Subject: Free-running submarine model for our basin

Hello,

We run a fresh-water manoeuvring basin and need one self-propelled submarine model a year. It will run programmed turns, zigzags and depth changes with no cable to shore. It records its own motion, speed and depth, and hands the data over by radio at the surface.

Our lines drawing fixes the outside:
- The model is 5,000 mm long, with a round body of 422 mm diameter.
- It has a raised deck and a sail with two planes and four small posts near its top.
- At the stern are four fins in an X and a ducted rotor.

We compare results with calculations on these lines, so the shape must be kept.

It must work down to 15 m, reach 2 m/s and run a mixed programme for 3 hours. Going from afloat to submerged may take up to two minutes. It must also be able to hang level in the water without way on. The stern fins must reach 25 degrees and the sail planes 20 degrees, either way, within a second.

Ready for the water, it may weigh 550 kg at most, which is what our launching trolley carries. Our crane lifts straight up from a spreader beam with two M16 eye bolts. Hands and basin walls push on the fins and planes, so allow for 250 N at a tip.

If the electronics die under water, the model has to come up by itself. Switching it off ashore or afloat must not set off anything that we then have to reset. We also want to charge it and switch it on between runs without opening the dry part.

Our own technicians will service it, so please keep the inside within reach on a bench.

Regards,
Basin operations

---

## What the basin asks of the structure

- **Depth:** 15 m of water is 1.5 bar.
- **Knocks:** 250 N at a rudder tip's trailing edge, 170 mm behind the stock, twists the stock with 250 × 0.17 = 43 N m.
- **Steering:** a blade has 0.040 m². At 2 m/s and a lift coefficient of 0.8 it carries 2,000 × 0.040 × 0.8 = 64 N, about 34 mm ahead of the stock. That is 2.2 N m.
- **Drag:** about 7 m² of skin at an overall coefficient of 0.005 gives 2,000 × 7 × 0.005 = 70 N, or 140 W at 2 m/s. At 40% efficiency the shaft needs 350 W. Both are estimates.

## A dry hull inside a flooded skin

| Choice | Taken | Rejected, and why |
|---|---|---|
| Buoyancy | Flooded shell round a dry tube | Whole form watertight: the round body alone encloses about 600 l, so it would need over 550 kg to submerge |
| Opening the dry hull | Centre ring with a tube and a 1.4 m rack on each side | One tube: a rack of about 3 m to draw out |
| Ballast | Two piston tanks | Air-blown tanks: the air grows 2.5 times between 15 m and the surface, so the model can't hang still |
| Stern fins | Four separate stocks | Shafts shared by opposite fins: they would cross the rotor's shaft |

The tubes are 380 mm outside with an 8 mm wall. A long tube collapses at 2E/(1−ν²) × (t/D)³, here about 15 bar. A 4 mm wall would give 1.9 bar, too close to 1.5. The spare wall also takes the blind seats of the dowels that position the saddles.

The shell is 5 mm thick. Amidships it screws to acetal saddles every 230 mm. Tape covers the two joints round the hull and the deck cover's saddle screws.

## Hanging level at 15 m

Each tank has a 180 mm bore and a 400 mm stroke, so it holds 10.2 l. At 5 mm/s it fills in 80 s.

The sea presses on a piston with 0.0254 m² × 147 kPa = 3.7 kN, and the seals drag with about 0.4 kN. A 10 N m gearmotor on a Tr24 × 5 screw at 35% efficiency gives 4.4 kN. The screw locks itself, so holding a piston still takes no current.

A 14.6 kg brass mass moves 150 mm either way on a ball screw. If the weight hangs 16 mm under the buoyancy, as estimated, it tilts the model by about 16 degrees. Five lead bricks and eight 0.9 kg plates in the bow set the final balance. The plates sit outside the dry hull.

## Fins that survive a hand

The rudder stocks and the planes' shaft are 12 mm. At the rudder's outer bush, 250 N × 143 mm bends the stock to 210 MPa. With the twist the combined stress is about 300 MPa, and at most about 470 across the rudder pin's hole. Stainless 316 yields near 205, so these shafts are hardened 420, which yields at 600 or more.

Taking 450 MPa shear strength, the 4 mm rudder pin fails at about 68 N m and the 5 mm crank pin at 105, against 43.

Each servo gives 5 N m through equal cranks. A clutch on its output slips at 6 to 7 N m, powered or not, and the encoder reads the output itself, so the fin's angle is still known after a slip. The rudders turn 30 degrees at 40 degrees/s, the planes 25 degrees at 30 degrees/s. The rudder cranks meet the housing's floor at 35 degrees. The planes' servo stands in the flooded sail, so it is oil-filled.

## The pump-jet

| Link | Torque |
|---|---|
| Motor through 3:1 gearbox | 6 N m continuous, after losses |
| Peak demand | 14 N m |
| Jaw coupling | 17 N m |
| Gearbox | 28 N m |

The shaft's 14 mm end, taken as the 11 mm that its keyseat leaves, sees 54 MPa at the peak. With 500 W reaching the water at standstill, thrust is about (4 × 1,000 × 0.0225 × 500²)^⅓ = 280 N. Water pressure on the 25 mm seal adds 74 N. Two 7203 angular-contact bearings take both.

Seven rotor blades run behind nine stator vanes; the numbers share no factor, so blades don't pass vanes together. The tip gap is 1.2 mm to allow for printed parts.

## Coming up without a computer

A 15 kg steel length of keel hangs on a 500 N permanent magnet, 3.4 times its weight. It needs no current to hold. A separately powered board pulses the release coil when, with the key on, the computer's heartbeat stops or a leak probe is wet. A float switch in series stands on the deck inside the sail. It stays open ashore and afloat, and closes once the deck is under; a pressure switch set to 1 m would keep the weight on in shallower water. A pulse sent while the switch is open does nothing, so the board repeats it every 10 s until the key is off.

The model should hang level with about 14.5 l in its tanks. With both full it is 5.9 kg heavy, and dropping the keel frees 13 kg.

## Making one a year

| Pieces | Material | Process | What it asks of the shape |
|---|---|---|---|
| Six shell halves | ABS | Formed from 8 or 9 mm sheet in hollow tools | Open halves; the tool side is the measured surface |
| Sail, stator, rotor, hatch | PA12 | Powder printing | Threaded inserts; 0.3 mm round fitted faces |
| Rudders, planes | Aluminium 6061 | Milled from plate on both sides | Straight-ruled blades |
| Tubes, rings, caps, stern housing | Aluminium 6061 | Sawn or turned; rings welded to tubes | Tubes and their end rings are drilled and anodised after welding |
| Frames, trays, side plates | Aluminium 6061 | Laser-cut | Flat, joined by tabs, tie rods and screws |
| Saddles | Acetal | Cut from plate | Flat half rings |
| Rotor shaft, sleeves, pipes | Stainless 316 | Turned | Round steps |
| Stocks, plane shaft | Stainless 420 | Turned, hardened, ground | Pin holes reamed before hardening |
| Drop weight | Steel S235 | Laser-cut, rolled | One constant radius |

Motors, gears, screws, bearings, seals, batteries, connectors and instruments are bought.

## Racks, leads and the order of building

Four frames per rack stand 450 mm apart on M10 tie rods. A tank's 4.1 kN acts 60 mm above the rack's middle and tries to part two frames. Each upper rod takes 4.1 × 143/166 / 2 = 1.8 kN, so the rods are tightened to about 3 kN.

Main leads run in two lanes, past the batteries and under the tanks. The stern's four leads part at plugs with different codings, and slack lets the stern come 400 mm away before they are unplugged.

1. Build the racks outward from the centre ring.
2. Slide the tubes over and close the caps.
3. Plug in and close the stern, built separately.
4. Fit saddles, lower shells, tail and bow.
5. Fit pump-jet and rudders, then the deck with its sail.
6. Close the hatch and hang the drop weight.

The charge socket and magnetic key sit on the centre ring under a two-screw hatch.

## Check against the brief

The drawing doesn't yet have one change that this table asks for before release: it has only one safety board, with one battery.

| Target | Verdict |
|---|---|
| Lines, 5,000 mm | Met as drawn for hull, sail and fins; measure the formed shells. Open for the 200 mm whip antenna and its base, which stand above the sail and aren't among the features the basin lists: before release, the basin has to say whether its lines allow them |
| 550 kg | Met on a 460 kg budget; to be weighed |
| 15 m | Tube met, 15 bar. Piston drive has only 6% in hand; to be tested |
| 2 m/s | To be tested; 750 W at the shaft against an estimated 350 |
| 3 hours | To be tested; 2.88 kWh allows 960 W on average, so not full rotor power plus everything else |
| Submerged in two minutes | Met by the tanks, 80 s for a full stroke; how fast the shell floods is to be tested |
| Hang level without way on | To be tested; estimated at 5.8 l in the fore tank and 8.7 l aft, of 10.2 each |
| Record and send data | Gyro unit, Doppler log, pressure sensors and radio are fitted; to be tested |
| Fin angles in a second | Met at rated speed: 25 degrees in 0.63 s, 20 in 0.67 s |
| 250 N at a tip | Met in shafts, pins and linkage. With plain servos the push would put at least 1.2 kN on a rudder's M5 push rod, which buckles at about π² × 193,000 × 14.3/172² = 0.9 kN, or break the servo's gears first. The clutches slip at no more than 7 N m, yet still steer against 2.2. The rod so carries at most 7 / (0.035 × cos 35°) = 244 N, and the crank's stop takes the rest; what a quick knock does to the gears is to be tested |
| M16 vertical lift | Met; 460 kg puts about 1 kN on the most loaded M4 yoke screws, those nearest the eye bolts, which in A4-70 yield at 8.78 × 450 = 4 kN. Pause at the surface to drain the shell |
| Surfaces by itself | Met on estimated trim if the main electronics die. Missed if the safety board or its battery dies too, since the magnet then holds on, or if more than about 7 l leak in with full tanks. Before release, the model needs a second safety board with its own battery on the same release coil. How the two share the coil, key, float switch, probes and heartbeat, so that a dead board can't block the other, has to be worked out, and so have the second one's place and leads. The weight drops as soon as a leak probe is wet; how much of the 7 l is in the hull by then is to be tested |
| No release when switched off | Met by the key logic and float switch; the float switch is to be tested ashore and afloat |
| Charging and switching on | Met through the hatch |
| Bench service | Met, but the shells, the cap and the tube must come off first, and for the aft rack the stern too; each rack is then open over its 1.4 m |

Trade-offs I accept:
- The drop weight lies 0.28 m ahead of the centre of buoyancy, so the model rises about 35 degrees bow up.
- The rudder stocks lie behind the blades' lift, so an unpowered rudder can swing to its stop.
- The hardened 420 suits fresh water only.

design.py (build123d, millimetres) builds the pieces and their assembly, and ends with product, the parts list, where each made piece names the folder of its shop programs. Its other words: bodies: what moves as one, the first standing still; joins: how the copies of a body hold; joints: a tree, each at 0 in the pose drawn; stops: copies that meet at the end of a range; loops: pins that close a linkage; couples: gears, screws, belts and cables; cables: drawn only; order: each copy with the way it comes from, and how far; show: about six seconds of the product at work; yearly: how many are made in a year; spec: the ratings, loads, sizes and flows of such a product; drives: what moves each axis; balances: it walks, flies, swims or balances; unit: two parts of one bought reducer or screw. Part 1 of 4:

FILE: design.py
"""Free-running submarine model: a flooded yellow shell round a dry aluminium hull, with X rudders, sail planes, a pump-jet
two piston tanks and a trim mass. Stations y run forward from the tip of the spinner, heights z from the hull's axis."""
import functools
import math
from bisect import bisect
from collections import namedtuple

from build123d import *


# ---- Skin
LENGTH, HULL_R, SKIN, SEAM = 5000, 211, 5, 1
BOW_RUN = 520  # length of the elliptic nose
TAIL_Y, AFT_SEAM, FORE_SEAM = 520, 1570, 3870
CONE_R, CONE_TAPER = 148, 4 / 15  # the stern cone's radius at TAIL_Y, and its slope
TAIL_ROWS = [(TAIL_Y, CONE_R), (560, 158), (700, 179), (900, 197), (1150, 207), (1450, HULL_R), (LENGTH, HULL_R)]  # y, radius
DECK_ROWS = [  # y, rise over the round hull, radius of the shoulder, angle from the top at which the flank leaves the hull
    (TAIL_Y, 0, 148, 57), (560, 1, 145, 57), (610, 10, 115, 57), (670, 27, 88, 57), (730, 46, 68, 58), (790, 56, 62, 60), (900, 52, 66, 61),
    (1200, 43, 71, 58), (1500, 40, 72, 57), (3450, 40, 72, 57), (3700, 37, 76, 57), (FORE_SEAM, 33, 84, 57), (4100, 21, 120, 57),
    (4300, 9, 168, 57), (LENGTH - BOW_RUN, 0, 211, 57), (LENGTH, 0, 211, 57)]
CROWN = 0.2  # the deck's camber, as a share of its half width
SADDLE_PITCH, SADDLE_COUNT, SADDLE_T, SADDLE_TOP, SADDLE_GAP = 230, 10, 20, 230, 3
SADDLE_YS = [AFT_SEAM + SADDLE_PITCH * (k + 0.5) for k in range(SADDLE_COUNT)]
TAIL_SCREW_Y = 533
COVER_SCREW_ANGLE, SHELL_SCREW_ANGLE = 33, 62  # from the crown of each half shell
CLAMP_X, CLAMP_SEAT = 197.5, 35  # the screws that draw two saddles together
YOKE_T, YOKE_LAP, YOKE_SOCKET_Z, YOKE_DOWEL_Z, YOKE_CLAMPS = 80, 22, 58, 20, (15, 65)
DOWEL_D, DOWEL_IN, DOWEL_OUT = 5, 7.5, 2.5  # a pin in the crown of each saddle and yoke gives it its station and its roll
HATCH_W, HATCH_L, HATCH_R, HATCH_FOOT = 110, 260, 12, (44, 16)  # over the centre ring's sockets
TAPE, TAPE_W, PATCH_L = 0.2, 50, 30

# ---- Sail
SAIL_ROWS = [  # z, trailing edge, leading edge, half thickness
    (232, 3138, 3752, 56), (250, 3143, 3716, 49), (272, 3150, 3684, 44), (310, 3164, 3659, 40), (404, 3203, 3645, 36), (449, 3222, 3641, 34),
    (464, 3243, 3634, 30), (474, 3280, 3622, 23), (479, 3320, 3606, 15), (481, 3355, 3588, 8)]
SAIL_BLEND = [(232, 18), (240, 13), (247, 6.5), (253, 2.5), (262, 0.4), (274, 0), (481, 0)]  # z, what the fillet at the deck adds to flanks and trailing edge
SAIL_WALL = 4.5
SAIL_SPLIT = 3350  # the sail is in two parts, each as long as the printer takes
SAIL_BOLT_YS, SAIL_PEG_ZS = (3230, 3320, 3385, 3645), (290, 400)
SAIL_PEG_HOLE, SAIL_PEG_SLOT = 10.3, 2
SAIL_PLATE_Z, SAIL_PLATE_T, SAIL_PLATE_SPAN, SAIL_CRANK_X = 262, 3, 116, -10
NOTCH_Y0, NOTCH_Y1, NOTCH_Z = 3415, 3548, 473
BASE_Y, BASE_L, BASE_W, BASE_H, BASE_SCREWS, WHIP_Y = 3465, 90, 36, 20, (-8, 27), 3434
WHIP_D, WHIP_L, WHIP_STUD = 8, 200, 12  # a half-wave whip
FLOAT_Y, FLOAT_D, FLOAT_H, FLOAT_STUD = 3406, 18, 35, 16  # the float switch stands on the deck, inside the sail
STUD_Z, STUD_D, STUD_L, STUD_THREAD, STUD_SEATS = 451, 12, 24, 8, ((3300, 17), (3630, 9))  # seats: y, half width
PLANE_Y, PLANE_Z, PLANE_PIN = 3540, 409, 54
PLANE_ROOT, PLANE_TIP = ((-75, 38), (40, 38), 20), ((-52, 195), (12, 195), 11)  # trailing edge, leading edge (ahead of the shaft, outward), thickness

# ---- Rudders
STOCK_Y, STOCK_D, STOCK_END, RUDDER_PIN = 460, 12, 200, 165
COLLAR_D, COLLAR_T, COLLAR_FILLET, PIN_MOUTH = 19, 3.5, 0.5, 6
RUDDER_ANGLES = (45, 135, 225, 315)
RUDDER_ROOT = ((-155, 94), (115, 166), 38)  # short enough aft for two neighbours to pass each other at their hard stops
RUDDER_TIP = ((-170, 269), (85, 286), 26)
TRAILING_EDGE = 1.6
CRANK_R, CRANK_T, CRANK_HUB, CRANK_END, CRANK_FACE = 35, 12, 15, 10, 60
CRANK_PIN_D, CRANK_PIN_L, SHAFT_PROUD = 5, 22, 4  # the pin shears at 105 N m; 250 N on a rudder's trailing edge gives 43
SLEEVE_D, SLEEVE_SEAT, SLEEVE_TOP, SLEEVE_SEALS, SLEEVE_OUTER_SEAL, SLEEVE_CLIP = 25, 122, 126, (104, 110), 115, 87.3
SERVO_W, SERVO_L, SERVO_H, SERVO_AXIS, SERVO_HOLES = 36, 70, 40, 32, (12, 32)
BALL_D, BALL_W, ROD_END_L = 11.1, 8, 27

# ---- Stern and pump-jet
HOUSING_Y, HOUSING_FLOOR, HOUSING_SPIGOT, STATOR_SPIGOT = 400, 30, 100, 16
CAN_Y, CAN_D, CAN_WALL, CAN_BORE, CAN_SPIGOT, CAN_SEALS = 545, 250, 10, 232, 48, (22, 32)
CAN_BAND, CAN_STEP = 235, 15  # the screws pass through a wider band, which the O-rings don't touch on their way in
HOUSING_BORE, BRACKET_SPIGOT, BRACKET_T, BRACKET_PCD, GEAR_PCD, MOTOR_PCD = 200, 3, 10, 213, 52, 90
BRACKET_Y = CAN_Y + CAN_SPIGOT - BRACKET_SPIGOT
GEAR_Y, GEAR_L, MOTOR_L = BRACKET_Y + BRACKET_T, 82, 160
CARTRIDGE_Y, CARTRIDGE_D, CARTRIDGE_L, CARTRIDGE_FLANGE, CARTRIDGE_PCD, COVER_PCD = HOUSING_Y - STATOR_SPIGOT, 70, 40, 14, 92, 54
BEARING_BORE, BEARING_D, BEARING_W = 17, 40, 12  # 7203
SHAFT_Y, SHAFT_THREAD_Y, SHAFT_TIP_D = 64, 76, 9
SHAFT_END, SHAFT_D, SEAL_BORE, SEAL_D, SEAL_L = 555, 20, 25, 40, 21.5
COUPLING_BORE, COUPLING_D, COUPLING_L, COUPLING_HUB, COUPLING_GAP, COUPLING_CLAMP = 14, 40, 50, 17, 15, (14, 8)  # gap: from the gearbox's face; clamp: x and z of a hub's screw
ROTOR_Y, ROTOR_L, ROTOR_R, ROTOR_SEAT, ROTOR_PITCH, ROTOR_BLADES = 120, 60, 95, 16, 230, 7
HUB_D, HUB_SEAT_L, HUB_FLANGE, HUB_FLANGE_T, HUB_PCD = 25, 48, 56, 6, 42
STATOR_Y, STATOR_END, STATOR_SEAT, STATOR_VANES, VANE_Y = 182, 264, 100, 9, 238
CONE_WALL, TAIL_BUSH_D, TAIL_BUSH_L, TAIL_BOSS_Y = 6, 25, 30, 222
ANODE_D, ANODE_L, ANODE_STUD = 36, 20, 10
TIP_GAP = 1.2  # 0.5 in metal; the printed rotor and stator stray by 0.25 each, and the stator has its play at hub and tips
DUCT_Y0, DUCT_Y1, DUCT_R, DUCT_THROAT_Y, DUCT_FLARE = 95, 270, 130, 185, 0.3

# ---- Pressure hull; s runs outward from the middle of the centre ring
MID_Y, TUBE_D, TUBE_BORE, RING_D, RING_L, RING_SOCKET = 2950, 380, 364, 400, 130, 12
BAND_S, CENTRE_S, CENTRE_BORE, CENTRE_FLAT = 32, 87, 310, 193
JOINT_BAND, JOINT_LAND = 378, 374  # the bore steps down twice: the screws' holes clear the O-rings, and the seals' land clears the racks
JOINT_SCREW_Z, JOINT_STEP, JOINT_SEALS = 11, 19, (28, 40)  # from the socket ring's mouth
CAP_S, CAP_T, CAP_SPIGOT, CAP_PCD, CAP_SEALS = 1550, 22, 46, 382, (8, 22)
NECK_Z = SADDLE_YS[6] - MID_Y - BAND_S  # the middle of an end ring's neck, which seats a saddle and keeps the weld's pull from the seals' land
BOW_SADDLE_Y = MID_Y + CAP_S - NECK_Z
TUBE_S = BAND_S + RING_L - RING_SOCKET
TUBE_L = CAP_S - RING_L + RING_SOCKET - TUBE_S
AFT_CAP_Y, FORE_CAP_Y = MID_Y - CAP_S - CAP_T, MID_Y + CAP_S + CAP_T
PORT_X, PORT_Y = 34, 16
TOP_PORTS = {"antenna": (-PORT_X, PORT_Y), "relief": (0, PORT_Y), "sail": (PORT_X, PORT_Y),
             "charge": (-PORT_X, -PORT_Y), "float": (0, -PORT_Y), "key": (PORT_X, -PORT_Y)}  # on the centre ring's flat
LOG_PORT_X = -78  # in the fore cap
SENSOR_X, SENSOR_Z = 135, -20  # in each cap the pressure sensor stands to port, and the guide pin to starboard
GUIDE_PIN_D, GUIDE_PIN_L, GUIDE_PIN_IN = 10, 100, 15
LANE_X, LANE_Z = 110, -92
FIT, PLAY = 0.05, 0.02  # what comes off the radius of a spigot, and of a shaft that runs in a bush
PRINT_FIT = 0.3  # round a printed face
WIDE_FIT, WELDED_FIT = 0.1, 0.25  # what comes off the radius of a spigot over 150, and of one in a welded ring
PRESS = 0.08  # interference on the diameter of a polymer bush, a grooved pin, an insert or the seal's bellows

# ---- Racks
FRAME_D, FRAME_T, BAY, TIE_X, TIE_Y = 356, 12, 450, 145, 83
SIDE_X, SIDE_H, SIDE_T, SIDE_SCREW_Z, SIDE_WINDOW = 160, 140, 4, 52, 80  # the side plates take a rack's shear, the tie rods its bending
GLIDE_D, GLIDE_H, GLIDE_STUD, GLIDE_ANGLE = 12, 3.5, 8, 40  # from the top and the bottom
CONNECTOR_XS, CONNECTOR_Z, CONNECTOR_L = {"servos": -64, "encoder": -24, "motor": 24, "leak": 64}, -72, 30  # in the aft end frame
FRAME_S = [CENTRE_S + k * (FRAME_T + BAY) for k in range(4)]
BAY_S = [s + FRAME_T for s in FRAME_S]
SPACER_D, SPACER_BORE = 16, 11
TRAY_T, TAB_W, TAB_L = 8, 40, 10
SHELF_W = 2 * SIDE_X - 4
SHELF_Z, BATTERY_Z, BALLAST_Z = -20, -120, -145  # the trays' top faces
TAB_X = {SHELF_Z: 70, BATTERY_Z: 70, BALLAST_Z: 40}
BATTERY_W, BATTERY_L, BATTERY_H = 200, 410, 130
BRICK_W, BRICK_H, BRICK_L, BRICK_X = 55, 50, 200, 28
TANK_Z, TANK_BORE, TANK_D, TANK_L, TANK_PCD, STROKE, PORT_R = 60, 180, 200, 470, 190, 400, 78
HEAD_T, HEAD_SPIGOT, PISTON_L, PISTON_SEALS, PIPE_D, PIPE_SEAT, PIPE_FLOAT = 16, 14, 44, (8, 29), 16, 12, 2
PISTON_PLAY, PISTON_RELIEF = 0.5, 0.3  # on the radius: room for the acetal to swell, and what its running seals' grooves are cut deeper
PUSH_D, PUSH_PCD, CROSSHEAD_T, NUT_FLANGE, NUT_PCD, LEAD = 16, 110, 26, 12, 50, 5
PUSH_BUSH = PUSH_D + 2  # the rods follow the piston as it swells; their bushes only keep the crosshead from turning
CROSSHEAD_S = BAY_S[1] + NUT_FLANGE + STROKE
PISTON_S = BAY_S[2] + TANK_L - HEAD_SPIGOT - PISTON_L
BELL_L, BELL_PCD, GEARMOTOR_PCD, GEARMOTOR_L, LIMIT_AT = 100, 100, 70, 170, (48, 105)
TRIM_Z, TRIM_W, TRIM_H, TRIM_L, TRIM_TRAVEL, GUIDE_X, BUFFER_AT, HOME_AT = -75, 190, 80, 120, 150, 62, (84, -102), (0, -48)
TRIM_S = BAY_S[0] + (BAY - TRIM_L) / 2
NEMA_23, BALL_NUT_PCD = 47.14, 30
Unit = namedtuple("Unit", "x y w l h sockets")  # y from the middle of its shelf
POWER_UNITS = {"Fuse box": Unit(105, -60, 70, 70, 45, 6), "Contactor": Unit(112, 70, 56, 70, 55, 3), "Rotor drive": Unit(20, 140, 100, 120, 45, 4),
               "Converter": Unit(-100, 135, 90, 130, 45, 5), "Bus hub": Unit(-108, -40, 86, 130, 30, 10)}
CONTROL_UNITS = {"Computer": Unit(-105, -110, 90, 170, 50, 7), "Gyro unit": Unit(0, -135, 89, 89, 74, 1), "Radio": Unit(-105, 55, 60, 70, 25, 2),
                 "Safety battery": Unit(110, 30, 65, 95, 40, 2)}
BOARD_AT, BOARD_W, BOARD_L, BOARD_T, BOARD_LIFT = (105, -120), 80, 110, 1.6, 10
BOARD_HOLES = [(x * (BOARD_W / 2 - 5), y * (BOARD_L / 2 - 5)) for x in (-1, 1) for y in (-1, 1)]
BOARD_PLUGS = {name: (x, 36 - 18 * k) for x, names in ((30, ("battery", "contactor", "key", "float", "magnet")), (-30, ("fore leak", "aft leak", "stern leak", "computer", "main battery")))
               for k, name in enumerate(names)}

# ---- Drop weight, a length of the keel under the centre ring
WEIGHT_L, WEIGHT_T, WEIGHT_ARC, WEIGHT_GAP = 710, 10, 75, 3
WEIGHT_R = HULL_R - WEIGHT_T
KEEL_WINDOW = round(2 * HULL_R * math.sin(math.radians(WEIGHT_ARC / 2))) + 2 * WEIGHT_GAP, WEIGHT_L + 2 * WEIGHT_GAP, WEIGHT_GAP  # width, length, corner radius
MAGNET_D, MAGNET_H, MAGNET_SPANNER, POLE_R = 50, 30, 16, WEIGHT_R + 1

# ---- Bow
HANGER_Z, HANGER_T, HANGER_W, HANGER_L, HANGER_H = -6, 6, 120, 260, 116
PLATE_Z, PLATE_W, PLATE_H, PLATE_T, PLATE_COUNT, PLATE_STUD_L, PLATE_STUD_IN = -115, 120, 100, 10, 8, 115, 12  # trim plates of 0.9 kg, on the fore cap
LOG_Y, LOG_D, LOG_L, LOG_PCD = 4720, 66, 172, 44

PITCH = {3: 0.5, 4: 0.7, 5: 0.8, 6: 1.0, 8: 1.25, 10: 1.5, 12: 1.75, 16: 2.0}
CLEARANCE = {3: 3.4, 4: 4.5, 5: 5.5, 6: 6.6, 8: 9.0, 10: 11.0}
G_QUARTER = (13.157, 1.337)  # G1/4: outside diameter and pitch
GROOVES = {2: (1.6, 2.65), 3.53: (2.8, 4.7), 5.33: (4.3, 6.5)}  # O-ring cord: depth and width of its groove
SUNK = 0.2  # how far a countersunk head lies under the surface
ON_FLOOR = (Align.CENTER, Align.CENTER, Align.MIN)
FLIP = Rot(180, 0, 0)


# ================================================================ Places

def ahead(y, x=0, z=0):
    """Z points forward, Y up."""
    return Plane((x, y, z), x_dir=(-1, 0, 0), z_dir=(0, 1, 0)).location


def astern(y, x=0, z=0):
    """Z points aft, Y up."""
    return Plane((x, y, z), x_dir=(1, 0, 0), z_dir=(0, -1, 0)).location


def circle(pcd, count, z=0, start=0, y=0):
    """Places on a bolt circle, looking along Z."""
    return [Pos(0, y, z) * Rot(0, 0, start + 360 * k / count) * Pos(pcd / 2, 0) for k in range(count)]


def spokes(r, count, z, start=0):
    """Places round a cylinder, looking outward."""
    return [Rot(0, 0, start + 360 * k / count) * Pos(r, 0, z) * Rot(0, 90, 0) for k in range(count)]


def on_cone(count, y, start=0):
    """Places round the stern cone, square to its skin, in the frame of the shaft's axis."""
    return [p * Rot(0, math.degrees(math.atan(CONE_TAPER)), 0) for p in spokes(cone_r(y), count, y, start)]


def grid(xs, ys, z=0):
    return [Pos(x, y, z) for x in xs for y in ys]


def both(v):
    return (-v, v)


def under(places):
    """The same places, looking the other way."""
    return [p * FLIP for p in places]


def sunk(places, by=SUNK):
    return [p * Pos(0, 0, -by) for p in places]


def within(frames, places):
    return [f * p for f in frames for p in places]


RACKS = [ahead(MID_Y), astern(MID_Y)]  # fore, aft
AFT_RACK = RACKS[1]
TANKS = [rack * Pos(0, TANK_Z) for rack in RACKS]
UPSIDE_DOWN = Rot(0, 180, 0)
STOCKS = [Pos(0, STOCK_Y) * Rot(0, a, 0) for a in RUDDER_ANGLES]  # Z runs outward along the stock
PLANE_SIDES = [Pos(0, PLANE_Y, PLANE_Z) * Rot(0, a, 0) for a in (90, -90)]
STERN_LINK = GEAR_Y + SERVO_AXIS - STOCK_Y
SAIL_LINK = PLANE_Z - SAIL_PLATE_Z - SAIL_PLATE_T - SERVO_AXIS
# The five linkages: Z along the shaft from the crank's outer face, Y the way the servo's case points.
CRANKS = [*(s * Pos(0, 0, CRANK_FACE) for s in STOCKS), Plane((SAIL_CRANK_X, PLANE_Y, PLANE_Z), x_dir=(0, 1, 0), z_dir=(1, 0, 0)).location]
SERVOS = [*(c * Pos(0, STERN_LINK) for c in CRANKS[:4]), CRANKS[4] * Pos(0, -SAIL_LINK)]
BALL_AT = Pos(CRANK_R, 0, BALL_W / 2)
ROD_ENDS = [end * BALL_AT * Rot(-90 if (k < 4) == (end is crank) else 90, 0, 0) for k, (crank, servo) in enumerate(zip(CRANKS, SERVOS)) for end in (crank, servo)]
SERVO_FEET = [Pos(0, -SERVO_AXIS, z) * Rot(90, 0, 0) for z in SERVO_HOLES]
SADDLES = [ahead(y - SADDLE_T / 2) for y in SADDLE_YS]
BOW_SADDLE = ahead(BOW_SADDLE_Y - SADDLE_T / 2)
YOKES = [ahead(AFT_SEAM - YOKE_LAP), astern(FORE_SEAM + YOKE_LAP)]
HALF_TURN = Rot(0, 0, 180)
OVER_WEIGHT = [abs(y - MID_Y) < WEIGHT_L / 2 for y in SADDLE_YS]
KEEL_SADDLES = [p * HALF_TURN for p, over in zip(SADDLES, OVER_WEIGHT) if over]
LOWER_SADDLES = [p * HALF_TURN for p, over in zip(SADDLES, OVER_WEIGHT) if not over] + [BOW_SADDLE * HALF_TURN, BOW_SADDLE]
HATCH_YS = SADDLE_YS[5:7]
TIES = grid(both(TIE_X), both(TIE_Y))
GLIDES = [Rot(0, 0, up + lean) * spokes(FRAME_D / 2, 1, FRAME_T / 2)[0] for up in both(90) for lean in both(GLIDE_ANGLE)]
SIDES = [Pos(side * SIDE_X, 0) * Rot(0, side * 90, 0) for side in both(1)]
SHELVES = [Pos(0, MID_Y + way * (BAY_S[0] + BAY / 2), SHELF_Z) for way in (1, -1)]  # control, power
BATTERY_TRAYS = [Pos(0, MID_Y + way * (BAY_S[1] + BAY / 2), BATTERY_Z) for way in (1, -1)]
BALLAST_TRAYS = [Pos(0, MID_Y + way * (BAY_S[2] + BAY / 2), BALLAST_Z) for way in (1, -1)]
BATTERY_FEET = grid(both(BATTERY_W / 2 + 8), both(BATTERY_L / 2 - 40))
BRICKS = grid(both(BRICK_X), both(BRICK_L / 2 + 5))
STOWED = [BRICKS, BRICKS[2:3]]  # the places that hold lead, fore and aft
BRICK_BOLTS = grid([0], both(BRICK_L / 2 - 40))
SENSOR_FEET = grid([0], both(9))
PROBE_AT, STERN_PROBE_AT = (Pos(0, z) * Rot(0, 0, 90) for z in (-160, -102))
HANGER_BOLTS, PLATE_STUDS = grid(both(40), (50, 90)), grid(both(35), [0])
TRIM_MOTOR_BOLTS = grid(both(NEMA_23 / 2), both(NEMA_23 / 2))
BUFFERS = grid(both(BUFFER_AT[0]), [BUFFER_AT[1]])
GUIDES = grid(both(GUIDE_X), [TRIM_Z])
STUDS = [Pos(side * half, y, STUD_Z) * Rot(0, side * 90, 0) for y, half in STUD_SEATS for side in (1, -1)]


# ================================================================ Features

Drilled = namedtuple("Drilled", "place d depth tap pitch thread ream sink")
DRILLED = []  # the holes made so far, from which the drilling programs are written


def section(*corners, lead_in=0.5):
    """The half section (r, z) of a round piece. Square outside corners get a lead-in chamfer; a third number gives a corner its own."""
    ring = list(zip(corners[-1:] + corners[:-1], corners, corners[1:] + corners[:1]))
    sense = math.copysign(1, sum(a[0] * b[1] - b[0] * a[1] for a, b, _ in ring))
    points = []
    for before, here, after in ring:
        at = Vector(here[:2])
        back, on = (Vector(before[:2]) - at).normalized(), (Vector(after[:2]) - at).normalized()
        square = here[0] > 0 and abs(back.dot(on)) < 0.01 and on.cross(back).Z * sense > 0
        size = here[2] if len(here) > 2 else lead_in * square
        points += [at + back * size, at + on * size] if size else [at]
    return Face(Wire.make_polygon([(p.X, 0, p.Y) for p in points]))


def round_bar(d, z0, z1, mode=Mode.ADD):
    add(Solid.make_cylinder(d / 2, z1 - z0, Plane.XY.offset(z0)), mode=mode)


def groove(r0, r1, z, width):
    revolve(section((r0, z), (r1, z), (r1, z + width), (r0, z + width), lead_in=0), Axis.Z, mode=Mode.SUBTRACT)


def seal_grooves(d, zs, cord, inside=False):
    """O-ring grooves that seal on the diameter d."""
    depth, width = GROOVES[cord]
    for z in zs:
        groove(d / 2 + (depth if inside else -depth), d / 2, z, width)


def seal_seats(frames, zs, cord):
    return within(frames, [Pos(0, 0, z + GROOVES[cord][1] / 2) for z in zs])


def pilot(d, ream):
    """The drill for a hole; it is smaller where a reamer follows."""
    return round(d - (0.2 if d <= 13 else 0.5) * ream, 1)


def drilled(places, d, depth, tap=0, pitch=0, thread=0, ream=False, sink=0):
    """Holes down the places' Z axes, with the drill's point. A thread stands at its major diameter."""
    r, point = d / 2, pilot(d, ream) / 2
    wall = [(r, 1)]
    if sink:
        wall = [(sink / 2 - SUNK, 1), (sink / 2 - SUNK, -SUNK), (r, r - sink / 2)]
    elif tap:
        wall = [(tap / 2, 1), (tap / 2, -thread), (r, -thread)]
    tool = Solid.revolve(section((0, 1), *wall, (r, -depth), *[(point, -depth)] * ream, (0, -depth - point * math.tan(math.radians(31))), lead_in=0), 360, Axis.Z)
    add([p * tool for p in places], mode=Mode.SUBTRACT)
    DRILLED.extend(Drilled(p, d, depth, tap, pitch, thread, ream, sink) for p in places)


def tapped(places, m, thread, pitch=None, on=0):
    """Tapped holes; on: how deep the core hole runs, if further than the tap needs."""
    pitch = pitch or PITCH[m]
    drilled(places, round(m - pitch + 0.001, 1), max(thread + round(2 * pitch + 0.5), on), m, pitch, thread)


def tapped_through(places, m, thickness, pitch=None):
    tapped(places, m, thickness + math.ceil(2 * (pitch or PITCH[m])), pitch)


def clear(places, m, thickness, countersunk=False):
    drilled(places, CLEARANCE[m], thickness + 1, sink=(2.24 * m + 2 * SUNK) * countersunk)


def reamed(places, d, depth):
    drilled(places, d, depth, ream=True)


def holes_of(make):
    """A piece, and its drilled holes."""
    DRILLED.clear()
    return make(), list(DRILLED)


def threads_of(make):
    """The tapped holes of a bought unit."""
    return [{"male": False, "d": h.tap, "pitch": h.pitch, "from": list(h.place.position), "to": list((h.place * Pos(0, 0, -h.thread)).position)} for h in holes_of(make)[1] if h.tap]


def keyseat(r, z, length):
    """The seat of a 5 mm parallel key (DIN 6885), 3 deep, on the +Y side of a shaft."""
    extrude(Plane((0, r - 3, z), x_dir=(0, 0, 1), z_dir=(0, 1, 0)) * stadium(length, 5), 4, mode=Mode.SUBTRACT)


def keyway(r, z0, z1, key=5):
    """The keyway for a parallel key in a hub."""
    add(Solid.make_box(key + 0.1, r + key / 2 - 0.2, z1 - z0, Plane((-key / 2 - 0.05, 0, z0))), mode=Mode.SUBTRACT)


def crank_pin(r, z=0):
    """The cross pin of a crank whose outer face is at z, where it enters a hub or shaft of radius r."""
    return Pos(0, r, z - CRANK_T / 2) * Rot(-90, 0, 0)


def stadium(length, width):
    with BuildSketch() as slot:
        SlotOverall(length, width)
    return slot.sketch.face()


# ================================================================ Lines of the hull, the sail and the foils

def faired(rows, at):
    """A row between the given ones, on curves that pass through them and never overshoot."""
    rates = [[(v - u) / (b[0] - a[0]) for u, v in zip(a, b)] for a, b in zip(rows, rows[1:])]
    slopes = [rates[0], *([2 * p * q / (p + q) if p * q > 0 else 0 for p, q in zip(a, b)] for a, b in zip(rates, rates[1:])), rates[-1]]
    k = min(max(bisect([r[0] for r in rows], at) - 1, 0), len(rows) - 2)
    h = rows[k + 1][0] - rows[k][0]
    t = (at - rows[k][0]) / h
    return [(1 + 2 * t) * (1 - t) ** 2 * a + t * (1 - t) ** 2 * h * p + t * t * (3 - 2 * t) * b + t * t * (t - 1) * h * q
            for a, b, p, q in zip(rows[k], rows[k + 1], slopes[k], slopes[k + 1])][1:]


def cone_r(y):
    return CONE_R + CONE_TAPER * (y - TAIL_Y)


@functools.cache
def station(y):
    """Radius of the round hull at y, and the deck's row there."""
    return *faired(TAIL_ROWS, y), *faired(DECK_ROWS, max(y, TAIL_Y))


def girth(y, angle, deck):
    """Distance from the axis to the skin, at an angle from the top. The deck is a cambered top between two round shoulders, on flanks that touch the hull."""
    r, rise, corner, flank = station(y)
    a, flank, corner = math.radians(abs(angle)), math.radians(flank), min(corner, r)
    if not deck or a >= flank:
        return r
    spread = lambda n: math.hypot(math.sin(n), CROWN * math.cos(n)) - CROWN * math.cos(n)
    half = (r - corner - (r + rise - corner) * math.cos(flank)) / spread(flank)
    reach = lambda n: ((r + rise - corner) * math.cos(n) + half * spread(n) + corner) / math.cos(n - a)
    lo, hi = 0, flank
    for _ in range(30):
        p, q = (2 * lo + hi) / 3, (lo + 2 * hi) / 3
        lo, hi = (lo, q) if reach(p) < reach(q) else (p, hi)
    return reach(hi)


def skin_point(y, angle, depth=0.0, deck=True):
    """A point of the skin, or that far under it."""
    if y > LENGTH - BOW_RUN:
        t = 1 - (LENGTH - y) / BOW_RUN
        normal = Vector(math.sqrt(1 - t * t) / HULL_R, t / BOW_RUN).normalized()
        r, y = HULL_R * math.sqrt(1 - t * t) - depth * normal.X, y - depth * normal.Y
    else:
        r = girth(y, angle, deck)
        along = girth(y + 0.5, angle, deck) - girth(y - 0.5, angle, deck)
        across = (girth(y, angle + 0.5, deck) - girth(y, angle - 0.5, deck)) / math.radians(1) / r
        r -= depth * math.sqrt(1 + along**2 + across**2)
    return Vector(r * math.sin(math.radians(angle)), y, r * math.cos(math.radians(angle)))


def on_skin(y, angle, deck=True):
    """A place on the skin: X forward, Z outward."""
    along = skin_point(y + 0.5, angle, 0, deck) - skin_point(y - 0.5, angle, 0, deck)
    across = skin_point(y, angle + 0.5, 0, deck) - skin_point(y, angle - 0.5, 0, deck)
    return Plane(skin_point(y, angle, 0, deck), x_dir=along, z_dir=across.cross(along)).location


def steps(a, b, count):
    return tuple(a + (b - a) * k / count for k in range(count + 1))


ARCH_ANGLES = sorted({s * a for s in both(1) for a in (0, 4, 8, *steps(10, 34, 12), 38, 44, 50, 54, 57, 60, 66, 74, 82, 90)})  # closest on the deck's shoulders
TAIL_STATIONS, MID_STATIONS = steps(TAIL_Y, 880, 24) + steps(880, AFT_SEAM, 15)[1:], steps(AFT_SEAM, FORE_SEAM, 23)
BOW_STATIONS = steps(FORE_SEAM, LENGTH - BOW_RUN, 13) + tuple(LENGTH - BOW_RUN * (1 - math.sin(math.radians(a))) for a in steps(0, 88, 17)[1:])


@functools.cache
def half_body(stations, deck, depth=0, run_on=False):
    """The solid under one half of the skin, or that far inside it. run_on: past the half shell's open edges."""
    if run_on:
        stations = (2 * stations[0] - stations[1], *stations, *[2 * stations[-1] - stations[-2]] * (stations[-1] <= FORE_SEAM))
    wires = []
    for y in stations:
        angles = [a + math.copysign(run_on * (abs(a) == 90), a) for a in ARCH_ANGLES]
        points = [skin_point(y, a, depth, deck) for a in angles]
        arch = Edge.make_spline(points, parameters=angles)
        skirt = [points[-1] + Vector(1, 0, -12), points[0] + Vector(-1, 0, -12)] * run_on
        corners = [points[-1], *skirt, points[0]]
        wires.append(Wire([arch, *(Edge.make_line(a, b) for a, b in zip(corners, corners[1:]))]))
    return Solid.make_loft(wires)


def foil(t):
    """Half thickness of a four-digit section, 1 at its thickest, t chords behind the leading edge."""
    return 10 * (0.2969 * math.sqrt(t) - 0.126 * t - 0.3516 * t**2 + 0.2843 * t**3 - 0.1036 * t**4)


def foil_point(tail, nose, across, u, edge=TRAILING_EDGE):
    """u runs from -1 to 1, from the trailing edge round the nose and back; across is the half thickness, as a vector."""
    t = u * u
    return nose + (tail - nose) * t + across.normalized() * math.copysign(across.length * foil(t) + edge / 2 * t * t, u)


def foil_wire(tail, nose, across, edge=TRAILING_EDGE):
    us = steps(-1, 1, 24)
    points = [foil_point(Vector(tail), Vector(nose), Vector(across), u, edge) for u in us]
    return Wire([Edge.make_spline(points, parameters=us), Edge.make_line(points[-1], points[0])])


def blade_section(row):
    tail, nose, thickness = row
    return Vector(0, *tail), Vector(0, *nose), Vector(thickness / 2, 0, 0)


def sail_section(z, inset=0):
    tail, nose, half = faired(SAIL_ROWS, z)
    blend = 0 if inset else faired(SAIL_BLEND, z)[0]
    return foil_wire((0, tail + 9 * inset - blend, z), (0, nose - 1.3 * inset, z), (half - inset + blend, 0, 0), 3 + blend)


def sail_bolt(y):
    """A place on the deck's crown, looking down."""
    return on_skin(y, 0) * FLIP


def shell_screws(y, deck, angle=SHELL_SCREW_ANGLE):
    return [on_skin(y, a, deck) for a in both(angle)]


def cover_screws():
    return [p for y in SADDLE_YS for p in shell_screws(y, True, COVER_SCREW_ANGLE)]


def belly_screws():
    return [p for y in SADDLE_YS for p in shell_screws(y, False)]


def bow_screws(deck):
    return [p for y in (FORE_SEAM + YOKE_LAP / 2, BOW_SADDLE_Y) for p in shell_screws(y, deck)]


def tail_screws(deck):
    return [p for y in (TAIL_SCREW_Y, AFT_SEAM - YOKE_LAP / 2) for p in shell_screws(y, deck)]



def trim(y0, y1):
    """Half of the seam comes off each edge of a half shell."""
    with Locations((0, (y0 + y1) / 2, SEAM / 2)):
        Box(3 * HULL_R, y1 - y0 - SEAM, 2 * HULL_R, align=ON_FLOOR, mode=Mode.INTERSECT)


def half_shell(stations, deck):
    add(half_body(stations, deck))
    add(half_body(stations, deck, SKIN, True), mode=Mode.SUBTRACT)
    trim(stations[0], math.ceil(stations[-1]))


GROMMET_D = 25


def opening(width, length, corner, mode=Mode.SUBTRACT):
    """Amidships, through the crown of a half shell."""
    with BuildSketch() as outline:
        with Locations((0, MID_Y)):
            RectangleRounded(width, length, corner)
    extrude(outline.sketch, 2 * HULL_R, mode=mode)


def make_deck_cover():
    with BuildPart() as cover:
        half_shell(MID_STATIONS, True)
        opening(HATCH_W, HATCH_L, HATCH_R)
        clear(cover_screws(), 5, SKIN, countersunk=True)
        clear([on_skin(y, 0) for y in SAIL_BOLT_YS], 5, SKIN)
        drilled([on_skin(WHIP_Y, 0)], GROMMET_D, SKIN + 1)  # cables into the sail
        clear([on_skin(FLOAT_Y, 0)], 8, SKIN)  # for the float switch
        drilled([on_skin((yoke * Pos(0, 0, YOKE_SOCKET_Z)).position.Y, 0) for yoke in YOKES], 18, SKIN + 1)  # for the lifting eyes
        drilled([on_skin(y + SADDLE_PITCH / 2, 0) for y in SADDLE_YS[:5]], 5, SKIN + 1)  # air vents
    return cover.part


def hatch_screws():
    return [on_skin(y, 0) for y in HATCH_YS]


def make_hatch():
    """It stands on two saddles, flush in the deck. A hand reaches through its opening to charge the boat, and to unplug the sail and the float switch before the cover is lifted."""
    crown = hatch_screws()[0].position.Z
    with BuildPart() as hatch:
        half_shell(MID_STATIONS, True)
        opening(HATCH_W - 2 * SEAM, HATCH_L - 2 * SEAM, HATCH_R - SEAM, Mode.INTERSECT)
        with Locations(*grid([0], HATCH_YS, SADDLE_TOP)):
            Box(*HATCH_FOOT, crown - SKIN / 2 - SADDLE_TOP, align=ON_FLOOR)
        clear(hatch_screws(), 5, crown - SADDLE_TOP, countersunk=True)
    return hatch.part


def make_belly_shell():
    with BuildPart() as belly:
        with BuildSketch(Plane.XZ.offset(-FORE_SEAM)):
            Circle(HULL_R)
            Circle(HULL_R - SKIN, mode=Mode.SUBTRACT)
        extrude(amount=FORE_SEAM - AFT_SEAM)
        trim(AFT_SEAM, FORE_SEAM)
        opening(*KEEL_WINDOW)
        clear(belly_screws(), 5, SKIN, countersunk=True)
        drilled([on_skin(y + SADDLE_PITCH / 2, 0, False) for y in SADDLE_YS[:3] + SADDLE_YS[-2:-1]], 20, SKIN + 1)  # flood holes
    return belly.part


def make_bow_top():
    with BuildPart() as bow:
        half_shell(BOW_STATIONS, True)
        clear(bow_screws(True), 5, SKIN, countersunk=True)
        drilled([on_skin(y, 0) for y in (FORE_SEAM + 60, FORE_CAP_Y + 20)], 5, SKIN + 1)  # air vents
    return bow.part


LOG_OPENING = LOG_D + 4


def make_bow_bottom():
    with BuildPart() as bow:
        half_shell(BOW_STATIONS, False)
        clear(bow_screws(False), 5, SKIN, countersunk=True)
        drilled([on_skin(y, 0, False) for y in (FORE_SEAM + 200, FORE_CAP_Y + 20)], 20, SKIN + 1)  # flood holes
        with Locations((0, LOG_Y)):
            Cylinder(LOG_OPENING / 2, 2 * HULL_R, align=ON_FLOOR, mode=Mode.SUBTRACT)
    return bow.part


def make_tail_top():
    with BuildPart() as tail:
        half_shell(TAIL_STATIONS, True)
        clear(tail_screws(True), 5, SKIN, countersunk=True)
        drilled([on_skin(y, 0) for y in (900, 1300)], 5, SKIN + 1)  # air vents
    return tail.part


def make_tail_bottom():
    with BuildPart() as tail:
        half_shell(TAIL_STATIONS, False)
        clear(tail_screws(False), 5, SKIN, countersunk=True)
        drilled([on_skin(y, 0, False) for y in (900, 1100, 1300)], 20, SKIN + 1)  # flood holes
    return tail.part


def make_band(y):
    """Tape round a joint of the shell."""
    def wrap(depth, width):
        arch = lambda at, turn: Edge.make_spline([skin_point(at, a, depth, not turn).rotate(Axis.Y, turn) for a in ARCH_ANGLES], parameters=ARCH_ANGLES)
        return Solid.make_loft([Wire([arch(y + w, 0), arch(y + w, 180)]) for w in steps(*both(width / 2), 2)])
    with BuildPart() as band:
        add(wrap(-TAPE - 0.05, TAPE_W))
        add(wrap(-0.05, TAPE_W + 2), mode=Mode.SUBTRACT)
    return band.part


def make_patch():
    """Tape over one of the deck cover's screws. It follows the skin, and is drawn flat"""
    with BuildPart() as patch:
        Box(TAPE_W, PATCH_L, TAPE, align=ON_FLOOR)
    return patch.part


def dowel(z):
    """In the bore of a half ring, looking at the hull."""
    return Pos(0, TUBE_D / 2, z) * Rot(90, 0, 0)


def half_ring(thickness, clamps, dowel_z, deck_at=None):
    """Half of a frame between the pressure hull and the shell: one end takes the clamp screws' heads, the other their threads."""
    outer, inner, foot, notch = HULL_R - SKIN - FIT, TUBE_D / 2, SADDLE_GAP / 2, CLAMP_X - 4
    at_height = lambda r, y, side: Vector(side * math.sqrt(r * r - y * y), y)
    above_notch = at_height(outer, math.sqrt(outer**2 - notch**2), 1)
    with BuildSketch() as outline:
        with BuildLine():
            ThreePointArc(at_height(inner, foot, -1), (0, inner), at_height(inner, foot, 1))
            Line(at_height(inner, foot, -1), at_height(outer, foot, -1))
            Line(at_height(inner, foot, 1), at_height(outer, foot, 1))
            RadiusArc(at_height(outer, CLAMP_SEAT, 1), at_height(outer, foot, 1), outer)
            Polyline(at_height(outer, CLAMP_SEAT, 1), (notch, CLAMP_SEAT), above_notch)
            if deck_at:
                low, high = (Vector(p.X, p.Z) for p in (skin_point(deck_at, a, SKIN + FIT) for a in (station(deck_at)[3], COVER_SCREW_ANGLE - 3)))
                flank = [low, high, Vector(50, SADDLE_TOP)]
                RadiusArc(low, above_notch, outer)
                Polyline(*flank, *(Vector(-p.X, p.Y) for p in reversed(flank)))
                RadiusArc(at_height(outer, foot, -1), (-low.X, low.Y), outer)
            else:
                ThreePointArc(at_height(outer, foot, -1), (0, outer), above_notch)
        make_face()
    extrude(outline.sketch, thickness, dir=(0, 0, 1))
    clear(clamp_screws(clamps), 4, CLAMP_SEAT)
    tapped([Pos(-CLAMP_X, foot, z) * Rot(90, 0, 0) for z in clamps], 4, 16)
    reamed([dowel(dowel_z)], DOWEL_D, DOWEL_IN + 1)


def clamp_screws(zs):
    return [Pos(CLAMP_X, CLAMP_SEAT, z) * Rot(-90, 0, 0) for z in zs]


def shell_threads(z, deck, angle):
    """Threads for the shell's screws in a half ring."""
    tapped([ahead(SADDLE_YS[0] - z).inverse() * p for p in sunk(shell_screws(SADDLE_YS[0], deck, angle), SKIN + FIT)], 5, 19)


def make_upper_saddle():
    with BuildPart() as saddle:
        half_ring(SADDLE_T, [SADDLE_T / 2], SADDLE_T / 2, SADDLE_YS[0])
        shell_threads(SADDLE_T / 2, True, COVER_SCREW_ANGLE)
        tapped([Pos(0, SADDLE_TOP, SADDLE_T / 2) * Rot(-90, 0, 0)], 5, 17)  # two saddles take the hatch's screws here
    return saddle.part


def make_lower_saddle():
    with BuildPart() as saddle:
        half_ring(SADDLE_T, [SADDLE_T / 2], SADDLE_T / 2)
        shell_threads(SADDLE_T / 2, False, SHELL_SCREW_ANGLE)
    return saddle.part


def make_keel_saddle():
    """A lower saddle whose back is cut down to steady the drop weight."""
    with BuildPart() as saddle:
        half_ring(SADDLE_T, [SADDLE_T / 2], SADDLE_T / 2)
        shell_threads(SADDLE_T / 2, False, SHELL_SCREW_ANGLE)
        with BuildSketch():
            Rectangle(KEEL_WINDOW[0], 2 * HULL_R)
            Circle(WEIGHT_R - 0.3, mode=Mode.SUBTRACT)
        extrude(amount=SADDLE_T, mode=Mode.SUBTRACT)
    return saddle.part


def make_drop_weight():
    """15 kg of rolled plate, flush in the keel and near the centre of buoyancy. Its edges widen outward, so it falls clear at any trim."""
    with BuildPart() as weight:
        with BuildSketch(Plane.XZ):
            Circle(HULL_R)
            Circle(WEIGHT_R, mode=Mode.SUBTRACT)
            Polygon((0, 0), *(Vector(0, -2 * HULL_R).rotate(Axis.Z, a) for a in both(WEIGHT_ARC / 2)), align=None, mode=Mode.INTERSECT)
        extrude(amount=WEIGHT_L / 2, both=True)
        round_bar(MAGNET_D + 2, -POLE_R, 0, Mode.SUBTRACT)
    return weight.part


YOKE_SOCKET = Pos(0, SADDLE_TOP, YOKE_SOCKET_Z) * Rot(-90, 0, 0)


def make_upper_yoke():
    """It carries the ends of two shells at their joint, and a lifting socket."""
    with BuildPart() as yoke:
        half_ring(YOKE_T, YOKE_CLAMPS, YOKE_DOWEL_Z, FORE_SEAM + YOKE_LAP)
        shell_threads(YOKE_LAP / 2, True, SHELL_SCREW_ANGLE)
        tapped_through([YOKE_SOCKET], 24, SADDLE_TOP - TUBE_D / 2 + 1, 2)
    return yoke.part


def make_lower_yoke():
    with BuildPart() as yoke:
        half_ring(YOKE_T, YOKE_CLAMPS, YOKE_DOWEL_Z)
        shell_threads(YOKE_LAP / 2, False, SHELL_SCREW_ANGLE)
    return yoke.part


SOCKET_L, SOCKET_HEAD = 32, 5


def make_lifting_socket():
    """M24 x 2 outside; M16 inside for a DIN 444 eye bolt, which passes the deck and is lifted straight up from a spreader beam."""
    with BuildPart() as socket:
        revolve(section((0, -SOCKET_L), (12, -SOCKET_L, 1.5), (12, 0), (16, 0), (16, SOCKET_HEAD), (0, SOCKET_HEAD)), Axis.Z)
        groove(10.5, 12, -4, 4)
        tapped_through([Pos(0, 0, SOCKET_HEAD)], 16, SOCKET_L + SOCKET_HEAD)
        drilled(circle(24, 2, SOCKET_HEAD, 90), 4, 3)  # for a pin spanner
    return socket.part


# ================================================================ Sail

SAIL_ROOF = PLANE_Z + CRANK_R * math.sin(math.radians(30)) + CRANK_END  # the crank's stop at 30 degrees
PLANE_BUSH, BUSH_L = 25, 10
SAIL_PLATE_BOLTS = under(grid([0], [PLANE_Y + v for v in both(SAIL_PLATE_SPAN / 2)], SAIL_PLATE_Z + SAIL_PLATE_T))
BASE_BOLTS = grid([0], [BASE_Y + v for v in BASE_SCREWS], NOTCH_Z)


@functools.cache
def sail():
    """The whole hollow sail, standing on the deck, with its webs, the bosses of the planes' shaft and the studs' seats."""
    heights = (232, 240, 247, 253, 262, 274, 290, 310, 333, 357, 381, 404, 424, 440, 451, 458, 464, 468.5, 472, 475, 477.5, 479.3, 480.4, 481)
    plate = SAIL_PLATE_Z + SAIL_PLATE_T
    with BuildPart() as room:
        add(Solid.make_loft([sail_section(z, SAIL_WALL) for z in steps(236, SAIL_ROOF, 12)]))
        with Locations(*[(0, y, 200) for y in SAIL_BOLT_YS]):
            Box(150, 18, 75, align=ON_FLOOR, mode=Mode.SUBTRACT)
        with Locations(*[p.position for p in SAIL_PLATE_BOLTS]):
            Box(150, 14, 18, align=ON_FLOOR, mode=Mode.SUBTRACT)
        with Locations((0, SAIL_SPLIT, plate)):
            Box(150, 16, SAIL_ROOF - plate - 12, align=ON_FLOOR, mode=Mode.SUBTRACT)
        for z in (0.5, -CRANK_T - 0.5 - 60):
            add(CRANKS[4] * Solid.make_cylinder(12, 60, Plane.XY.offset(z)), mode=Mode.SUBTRACT)
    with BuildPart() as whole:
        add(Solid.make_loft([sail_section(z) for z in heights]))
        add(room.part, mode=Mode.SUBTRACT)
        add(half_body(MID_STATIONS, True), mode=Mode.SUBTRACT)
        with Locations((0, (NOTCH_Y0 + NOTCH_Y1) / 2, NOTCH_Z)):
            Box(100, NOTCH_Y1 - NOTCH_Y0, 30, align=ON_FLOOR, mode=Mode.SUBTRACT)
        with Locations(*sunk(STUDS[:2], 8)):
            Cylinder(STUD_D / 2 + 1, 8, align=ON_FLOOR)
        with Locations(*STUDS):
            Cylinder(STUD_D / 2 + 0.3, 20, align=ON_FLOOR, mode=Mode.SUBTRACT)
    return whole.part


def insert_holes(places, m, length, above=1):
    """For heat-set threaded inserts."""
    with Locations(*sunk(places, -above)):
        Cylinder((m + 1 - PRESS) / 2, above + length + 4, align=(Align.CENTER, Align.CENTER, Align.MAX), mode=Mode.SUBTRACT)


def make_sail_nose():
    with BuildPart() as nose:
        add(sail())
        split(bisect_by=Plane((0, SAIL_SPLIT, 0), z_dir=(0, 1, 0)))
        with BuildSketch(ahead(SAIL_SPLIT)):  # the lower peg locates the sail's tail; the upper one stands in a slot, and keeps it upright
            with Locations((0, SAIL_PEG_ZS[0])):
                Circle(SAIL_PEG_HOLE / 2)
            with Locations((0, SAIL_PEG_ZS[1])):
                SlotCenterToCenter(SAIL_PEG_SLOT, SAIL_PEG_HOLE, rotation=90)
        extrude(amount=10, mode=Mode.SUBTRACT)
        insert_holes([sail_bolt(y) for y in SAIL_BOLT_YS[2:]], 5, 10)
        insert_holes(SAIL_PLATE_BOLTS + BASE_BOLTS, 4, 8)
        with Locations((0, WHIP_Y, NOTCH_Z), (SAIL_CRANK_X - CRANK_T / 2, PLANE_Y, NOTCH_Z)):  # for the antenna's cable; air vent and way for the crank's pin
            Cylinder(4, 2 * (NOTCH_Z - SAIL_ROOF) + 4, mode=Mode.SUBTRACT)
        mouths = within(PLANE_SIDES, [Pos(0, 0, PLANE_BUSH + BUSH_L + 2)])
        drilled(mouths[:1], STOCK_D + 0.5, 2 * PLANE_ROOT[0][1])
        reamed(mouths, STOCK_D + 2, BUSH_L + 2)  # each bush is shut in between its shoulder and a plane
        insert_holes(STUDS[2:], 6, STUD_THREAD)
    return nose.part


def make_sail_tail():
    with BuildPart() as tail:
        add(sail())
        split(bisect_by=Plane((0, SAIL_SPLIT, 0), z_dir=(0, -1, 0)))
        for z in SAIL_PEG_ZS:
            add(ahead(SAIL_SPLIT, 0, z) * Solid.revolve(section((0, 0), (5, 0, 0), (5, 8, 1), (0, 8)), 360, Axis.Z))
        insert_holes([sail_bolt(y) for y in SAIL_BOLT_YS[:2]], 5, 10)
        insert_holes(STUDS[:2], 6, STUD_THREAD)
    return tail.part


def make_servo_plate():
    with BuildPart() as plate:
        with BuildSketch():
            RectangleRounded(64, SAIL_PLATE_SPAN + 20, 10)
            with Locations(*grid([0], both(SAIL_PLATE_SPAN / 2)), *grid([SAIL_CRANK_X + z for z in SERVO_HOLES], [0])):
                Circle(CLEARANCE[4] / 2, mode=Mode.SUBTRACT)
        extrude(amount=SAIL_PLATE_T)
    return plate.part


BASE_SEAT, BASE_SEAT_D = 14, 8  # height and diameter of the screws' seats in the antenna base


def make_antenna_base():
    with BuildPart() as base:
        with BuildSketch():
            SlotOverall(BASE_L, BASE_W, rotation=90)
        extrude(amount=BASE_H)
        with Locations(*grid([0], BASE_SCREWS, BASE_SEAT)):
            Cylinder(BASE_SEAT_D / 2, BASE_H, align=ON_FLOOR, mode=Mode.SUBTRACT)
        clear(grid([0], BASE_SCREWS, BASE_H), 4, BASE_H)
        tapped_through([Pos(0, WHIP_Y - BASE_Y, BASE_H)], 6, BASE_H)
    return base.part


def make_sail_stud():
    with BuildPart() as stud:
        revolve(section((0, -STUD_THREAD), (3, -STUD_THREAD, 0.7), (3, 0), (STUD_D / 2, 0), (STUD_D / 2, STUD_L, 1.5), (0, STUD_L)), Axis.Z)
        groove(2.25, 3, -2, 2)
    return stud.part


def blade(root, tip):
    add(Solid.make_loft([foil_wire(*blade_section(row)) for row in (root, tip)], ruled=True))


def pin_place(z, half):
    """A cross pin through a blade and its shaft."""
    return Pos(half, 0, z) * Rot(0, 90, 0)


PLANE_SHAFT_END = PLANE_ROOT[0][1] + 30


def make_sail_plane():
    with BuildPart() as plane:
        blade(PLANE_ROOT, PLANE_TIP)
        reamed([Pos(0, 0, PLANE_ROOT[0][1]) * FLIP], STOCK_D, PLANE_SHAFT_END - PLANE_ROOT[0][1] + 1)
        reamed([pin_place(PLANE_PIN, PLANE_ROOT[2] / 2)], 4, PLANE_ROOT[2] + 2)
    return plane.part


def make_plane_shaft():
    with BuildPart() as shaft:
        r = STOCK_D / 2 - PLAY
        revolve(section((0, -PLANE_SHAFT_END), (r, -PLANE_SHAFT_END, 1), (r, PLANE_SHAFT_END, 1), (0, PLANE_SHAFT_END)), Axis.Z)
        reamed([crank_pin(r, SAIL_CRANK_X)], CRANK_PIN_D, STOCK_D + 2)
        reamed([Pos(0, r, z) * Rot(-90, 0, 0) for z in both(PLANE_PIN)], 4, STOCK_D + 2)
    return shaft.part

# ================================================================ Rudders and their linkage

def make_rudder():
    with BuildPart() as rudder:
        blade(RUDDER_ROOT, RUDDER_TIP)
        mouth = cone_r(STOCK_Y)
        reamed([Pos(0, 0, mouth) * FLIP], STOCK_D, STOCK_END - mouth + 1)
        reamed([pin_place(RUDDER_PIN, RUDDER_ROOT[2] / 2)], 4, RUDDER_ROOT[2] + 1)
    return rudder.part


THRUST_WASHER_T, STOCK_FOOT = 1.5, CRANK_FACE - CRANK_T - SHAFT_PROUD


def make_stock():
    with BuildPart() as stock:
        r, foot, collar = STOCK_D / 2 - PLAY, STOCK_FOOT, SLEEVE_TOP + THRUST_WASHER_T
        top, pin = collar + COLLAR_T, crank_pin(r, CRANK_FACE)
        revolve(section((0, foot), (r, foot, 1), (r, collar), (COLLAR_D / 2, collar), (COLLAR_D / 2, top), (r, top), (r, STOCK_END, 1), (0, STOCK_END)), Axis.Z)
        fillet(edges().filter_by(GeomType.CIRCLE).filter_by_position(Axis.Z, collar, top).group_by(SortBy.RADIUS)[0], COLLAR_FILLET)
        drilled([HALF_TURN * pin], pilot(CRANK_PIN_D, True), 1, sink=PIN_MOUTH)  # both mouths of the crank pin's hole pass the sleeve's seals
        drilled([pin], CRANK_PIN_D, STOCK_D + 2, ream=True, sink=PIN_MOUTH)
        reamed([pin_place(RUDDER_PIN, r)], 4, STOCK_D + 2)
    return stock.part


SLEEVE_FOOT, CLIP_T, CLIP_GROOVE = CRANK_FACE + 0.5, 1.2, 23.9  # DIN 471, 25 x 1.2


def make_sleeve():
    """It slides into the housing on an O-ring, and is held between its flange and a circlip."""
    with BuildPart() as sleeve:
        r, bore, seat = SLEEVE_D / 2 - 0.03, STOCK_D / 2 + 0.15, 7
        revolve(section((seat, SLEEVE_FOOT), (r, SLEEVE_FOOT, 1), (r, SLEEVE_SEAT), (15.5, SLEEVE_SEAT), (15.5, SLEEVE_TOP), (seat, SLEEVE_TOP),
                        (seat, SLEEVE_TOP - BUSH_L), (bore, SLEEVE_TOP - BUSH_L, 0), (bore, SLEEVE_FOOT + BUSH_L, 0), (seat, SLEEVE_FOOT + BUSH_L)), Axis.Z)
        seal_grooves(STOCK_D, SLEEVE_SEALS, 2, inside=True)
        seal_grooves(SLEEVE_D, [SLEEVE_OUTER_SEAL], 2)
        groove(CLIP_GROOVE / 2, SLEEVE_D / 2, SLEEVE_CLIP - 0.05, CLIP_T + 0.1)
    return sleeve.part


def make_crank():
    """Two arms: one takes the push rod, and both are the hard stops, which meet the housing's floor at 35 degrees."""
    with BuildPart() as crank:
        with BuildSketch():
            with BuildLine():
                lean = math.degrees(math.asin((CRANK_HUB - CRANK_END) / CRANK_R))
                touch = Vector(0, 1).rotate(Axis.Z, -lean)
                hub, end = touch * CRANK_HUB, touch * CRANK_END + Vector(CRANK_R, 0)
                for s in both(1):
                    ThreePointArc((-hub.X, s * hub.Y), (0, s * CRANK_HUB), (hub.X, s * hub.Y))
                    ThreePointArc((s * end.X, end.Y), (s * (CRANK_R + CRANK_END), 0), (s * end.X, -end.Y))
                    for t in both(1):
                        Line((s * hub.X, t * hub.Y), (s * end.X, t * end.Y))
            make_face()
        extrude(amount=CRANK_T, dir=(0, 0, -1))
        reamed([Pos()], STOCK_D, CRANK_T + 2)
        tapped_through(grid([CRANK_R], [0]), 5, CRANK_T)
        reamed([crank_pin(CRANK_HUB)], CRANK_PIN_D, 2 * CRANK_HUB + 2)
    return crank.part


def bracket_screws(z):
    return circle(BRACKET_PCD, 4, z, 22.5)


def make_servo_bracket():
    """Its spigot in the stern housing centres the gearbox on the shaft."""
    def seen(places):
        """Places on the four servos, on the bracket's face."""
        return [Pos(p.position.X, p.position.Y, BRACKET_T) for p in within(within([ahead(0).inverse()], SERVOS[:4]), places)]
    bore, spigot, rim = 20 + PLAY, HOUSING_BORE / 2 - FIT, CAN_BORE / 2 - 3  # the bore takes the gearbox's 40 mm pilot
    with BuildPart() as bracket:
        revolve(section((bore, 0), (spigot, 0), (spigot, BRACKET_SPIGOT), (rim, BRACKET_SPIGOT), (rim, BRACKET_T), (bore, BRACKET_T)), Axis.Z)
        drilled(seen([Pos(-2, 0) * BALL_AT]), 25, BRACKET_T + 1)  # the push rods pass here
        drilled(circle(HOUSING_BORE - 2, 1, BRACKET_T, -104), 8, BRACKET_T + 1)  # what leaks past a shaft's seal drains here to the probe
        clear(bracket_screws(BRACKET_T) + circle(GEAR_PCD, 4, BRACKET_T), 5, BRACKET_T)
        clear(seen(SERVO_FEET), 4, BRACKET_T)
        tapped_through(within([Pos(0, 0, BRACKET_T) * STERN_PROBE_AT], SENSOR_FEET), 3, BRACKET_T - BRACKET_SPIGOT)
    return bracket.part


# ================================================================ Stern housing and shaft line

def can_screws(z):
    return spokes(CAN_D / 2, 8, z, 22.5)


CAN_SCREW_Z = 9  # from each end of the stern tube
CONE_SCREWS = on_cone(4, HOUSING_Y - 12)
STERN_ANODE = circle(156, 1, -STATOR_SPIGOT, 45)[0] * FLIP
SLEEVE_SEATS = [ahead(HOUSING_Y).inverse() * s * Pos(0, 0, SLEEVE_SEAT) for s in STOCKS]
SLEEVE_COUNTERBORE, SLEEVE_LEAD_IN, SHELL_SEAT = 32, 0.8, SKIN + 0.35


def can_spigot(z):
    """The corners of a spigot for the stern tube, from its shoulder at z."""
    band, land = CAN_BAND / 2 - WIDE_FIT, CAN_BORE / 2 - WIDE_FIT
    return (band, z), (band, z + CAN_STEP), (land, z + CAN_STEP), (land, z + CAN_SPIGOT, 1.5)


def can_fittings(z):
    """Its seals' grooves and its threads."""
    seal_grooves(CAN_BORE, [z + seal for seal in CAN_SEALS], 3.53)
    tapped(sunk(can_screws(z + CAN_SCREW_Z), (CAN_D - CAN_BAND) / 2 + WIDE_FIT), 5, 10.5)


def make_stern_housing():
    """Its outside is the stern cone; the tail shells lie on its seat, and the stern tube slides over its spigot."""
    seam, seat, bore = TAIL_Y - HOUSING_Y, CAN_Y - HOUSING_Y, HOUSING_BORE / 2
    end = seat + CAN_SPIGOT
    inside = lambda y: round(skin_point(y, 90, SHELL_SEAT).X, 1)
    with BuildPart() as housing:
        revolve(section((CARTRIDGE_D / 2, -STATOR_SPIGOT, 1.5), (HOUSING_SPIGOT - FIT, -STATOR_SPIGOT, 1), (HOUSING_SPIGOT - FIT, 0), (cone_r(HOUSING_Y), 0), (CONE_R, seam), (inside(TAIL_Y), seam),
                        (inside(CAN_Y), seat), *can_spigot(seat), (bore, end), (bore, 110), (90, 92), (90, HOUSING_FLOOR), (CARTRIDGE_D / 2, HOUSING_FLOOR, 0)), Axis.Z)
        can_fittings(seat)
        with Locations(*SLEEVE_SEATS):
            Cylinder(SLEEVE_COUNTERBORE / 2, 20, align=ON_FLOOR, mode=Mode.SUBTRACT)
            Cylinder(SLEEVE_D / 2, 80, mode=Mode.SUBTRACT)
        with Locations(*sunk(SLEEVE_SEATS, SLEEVE_LEAD_IN + 1)):
            Cone(SLEEVE_D / 2 - 1, SLEEVE_D / 2 + SLEEVE_LEAD_IN + 1, SLEEVE_LEAD_IN + 2, align=ON_FLOOR, mode=Mode.SUBTRACT)
        tapped(bracket_screws(end), 5, 12)
        tapped(under(circle(CARTRIDGE_PCD, 6, -STATOR_SPIGOT)) + [STERN_ANODE], 6, 13)
        tapped(within([Pos(0, 0, -HOUSING_Y)], sunk(CONE_SCREWS, 12)), 5, 15)
        tapped([ahead(HOUSING_Y).inverse() * turn * p for turn in (Rot(), UPSIDE_DOWN) for p in sunk(shell_screws(TAIL_SCREW_Y, False), SHELL_SEAT)], 5, 13)
    return housing.part


CAN_L, CAN_LAND = AFT_CAP_Y - CAN_Y, GEAR_Y + 2 - CAN_Y
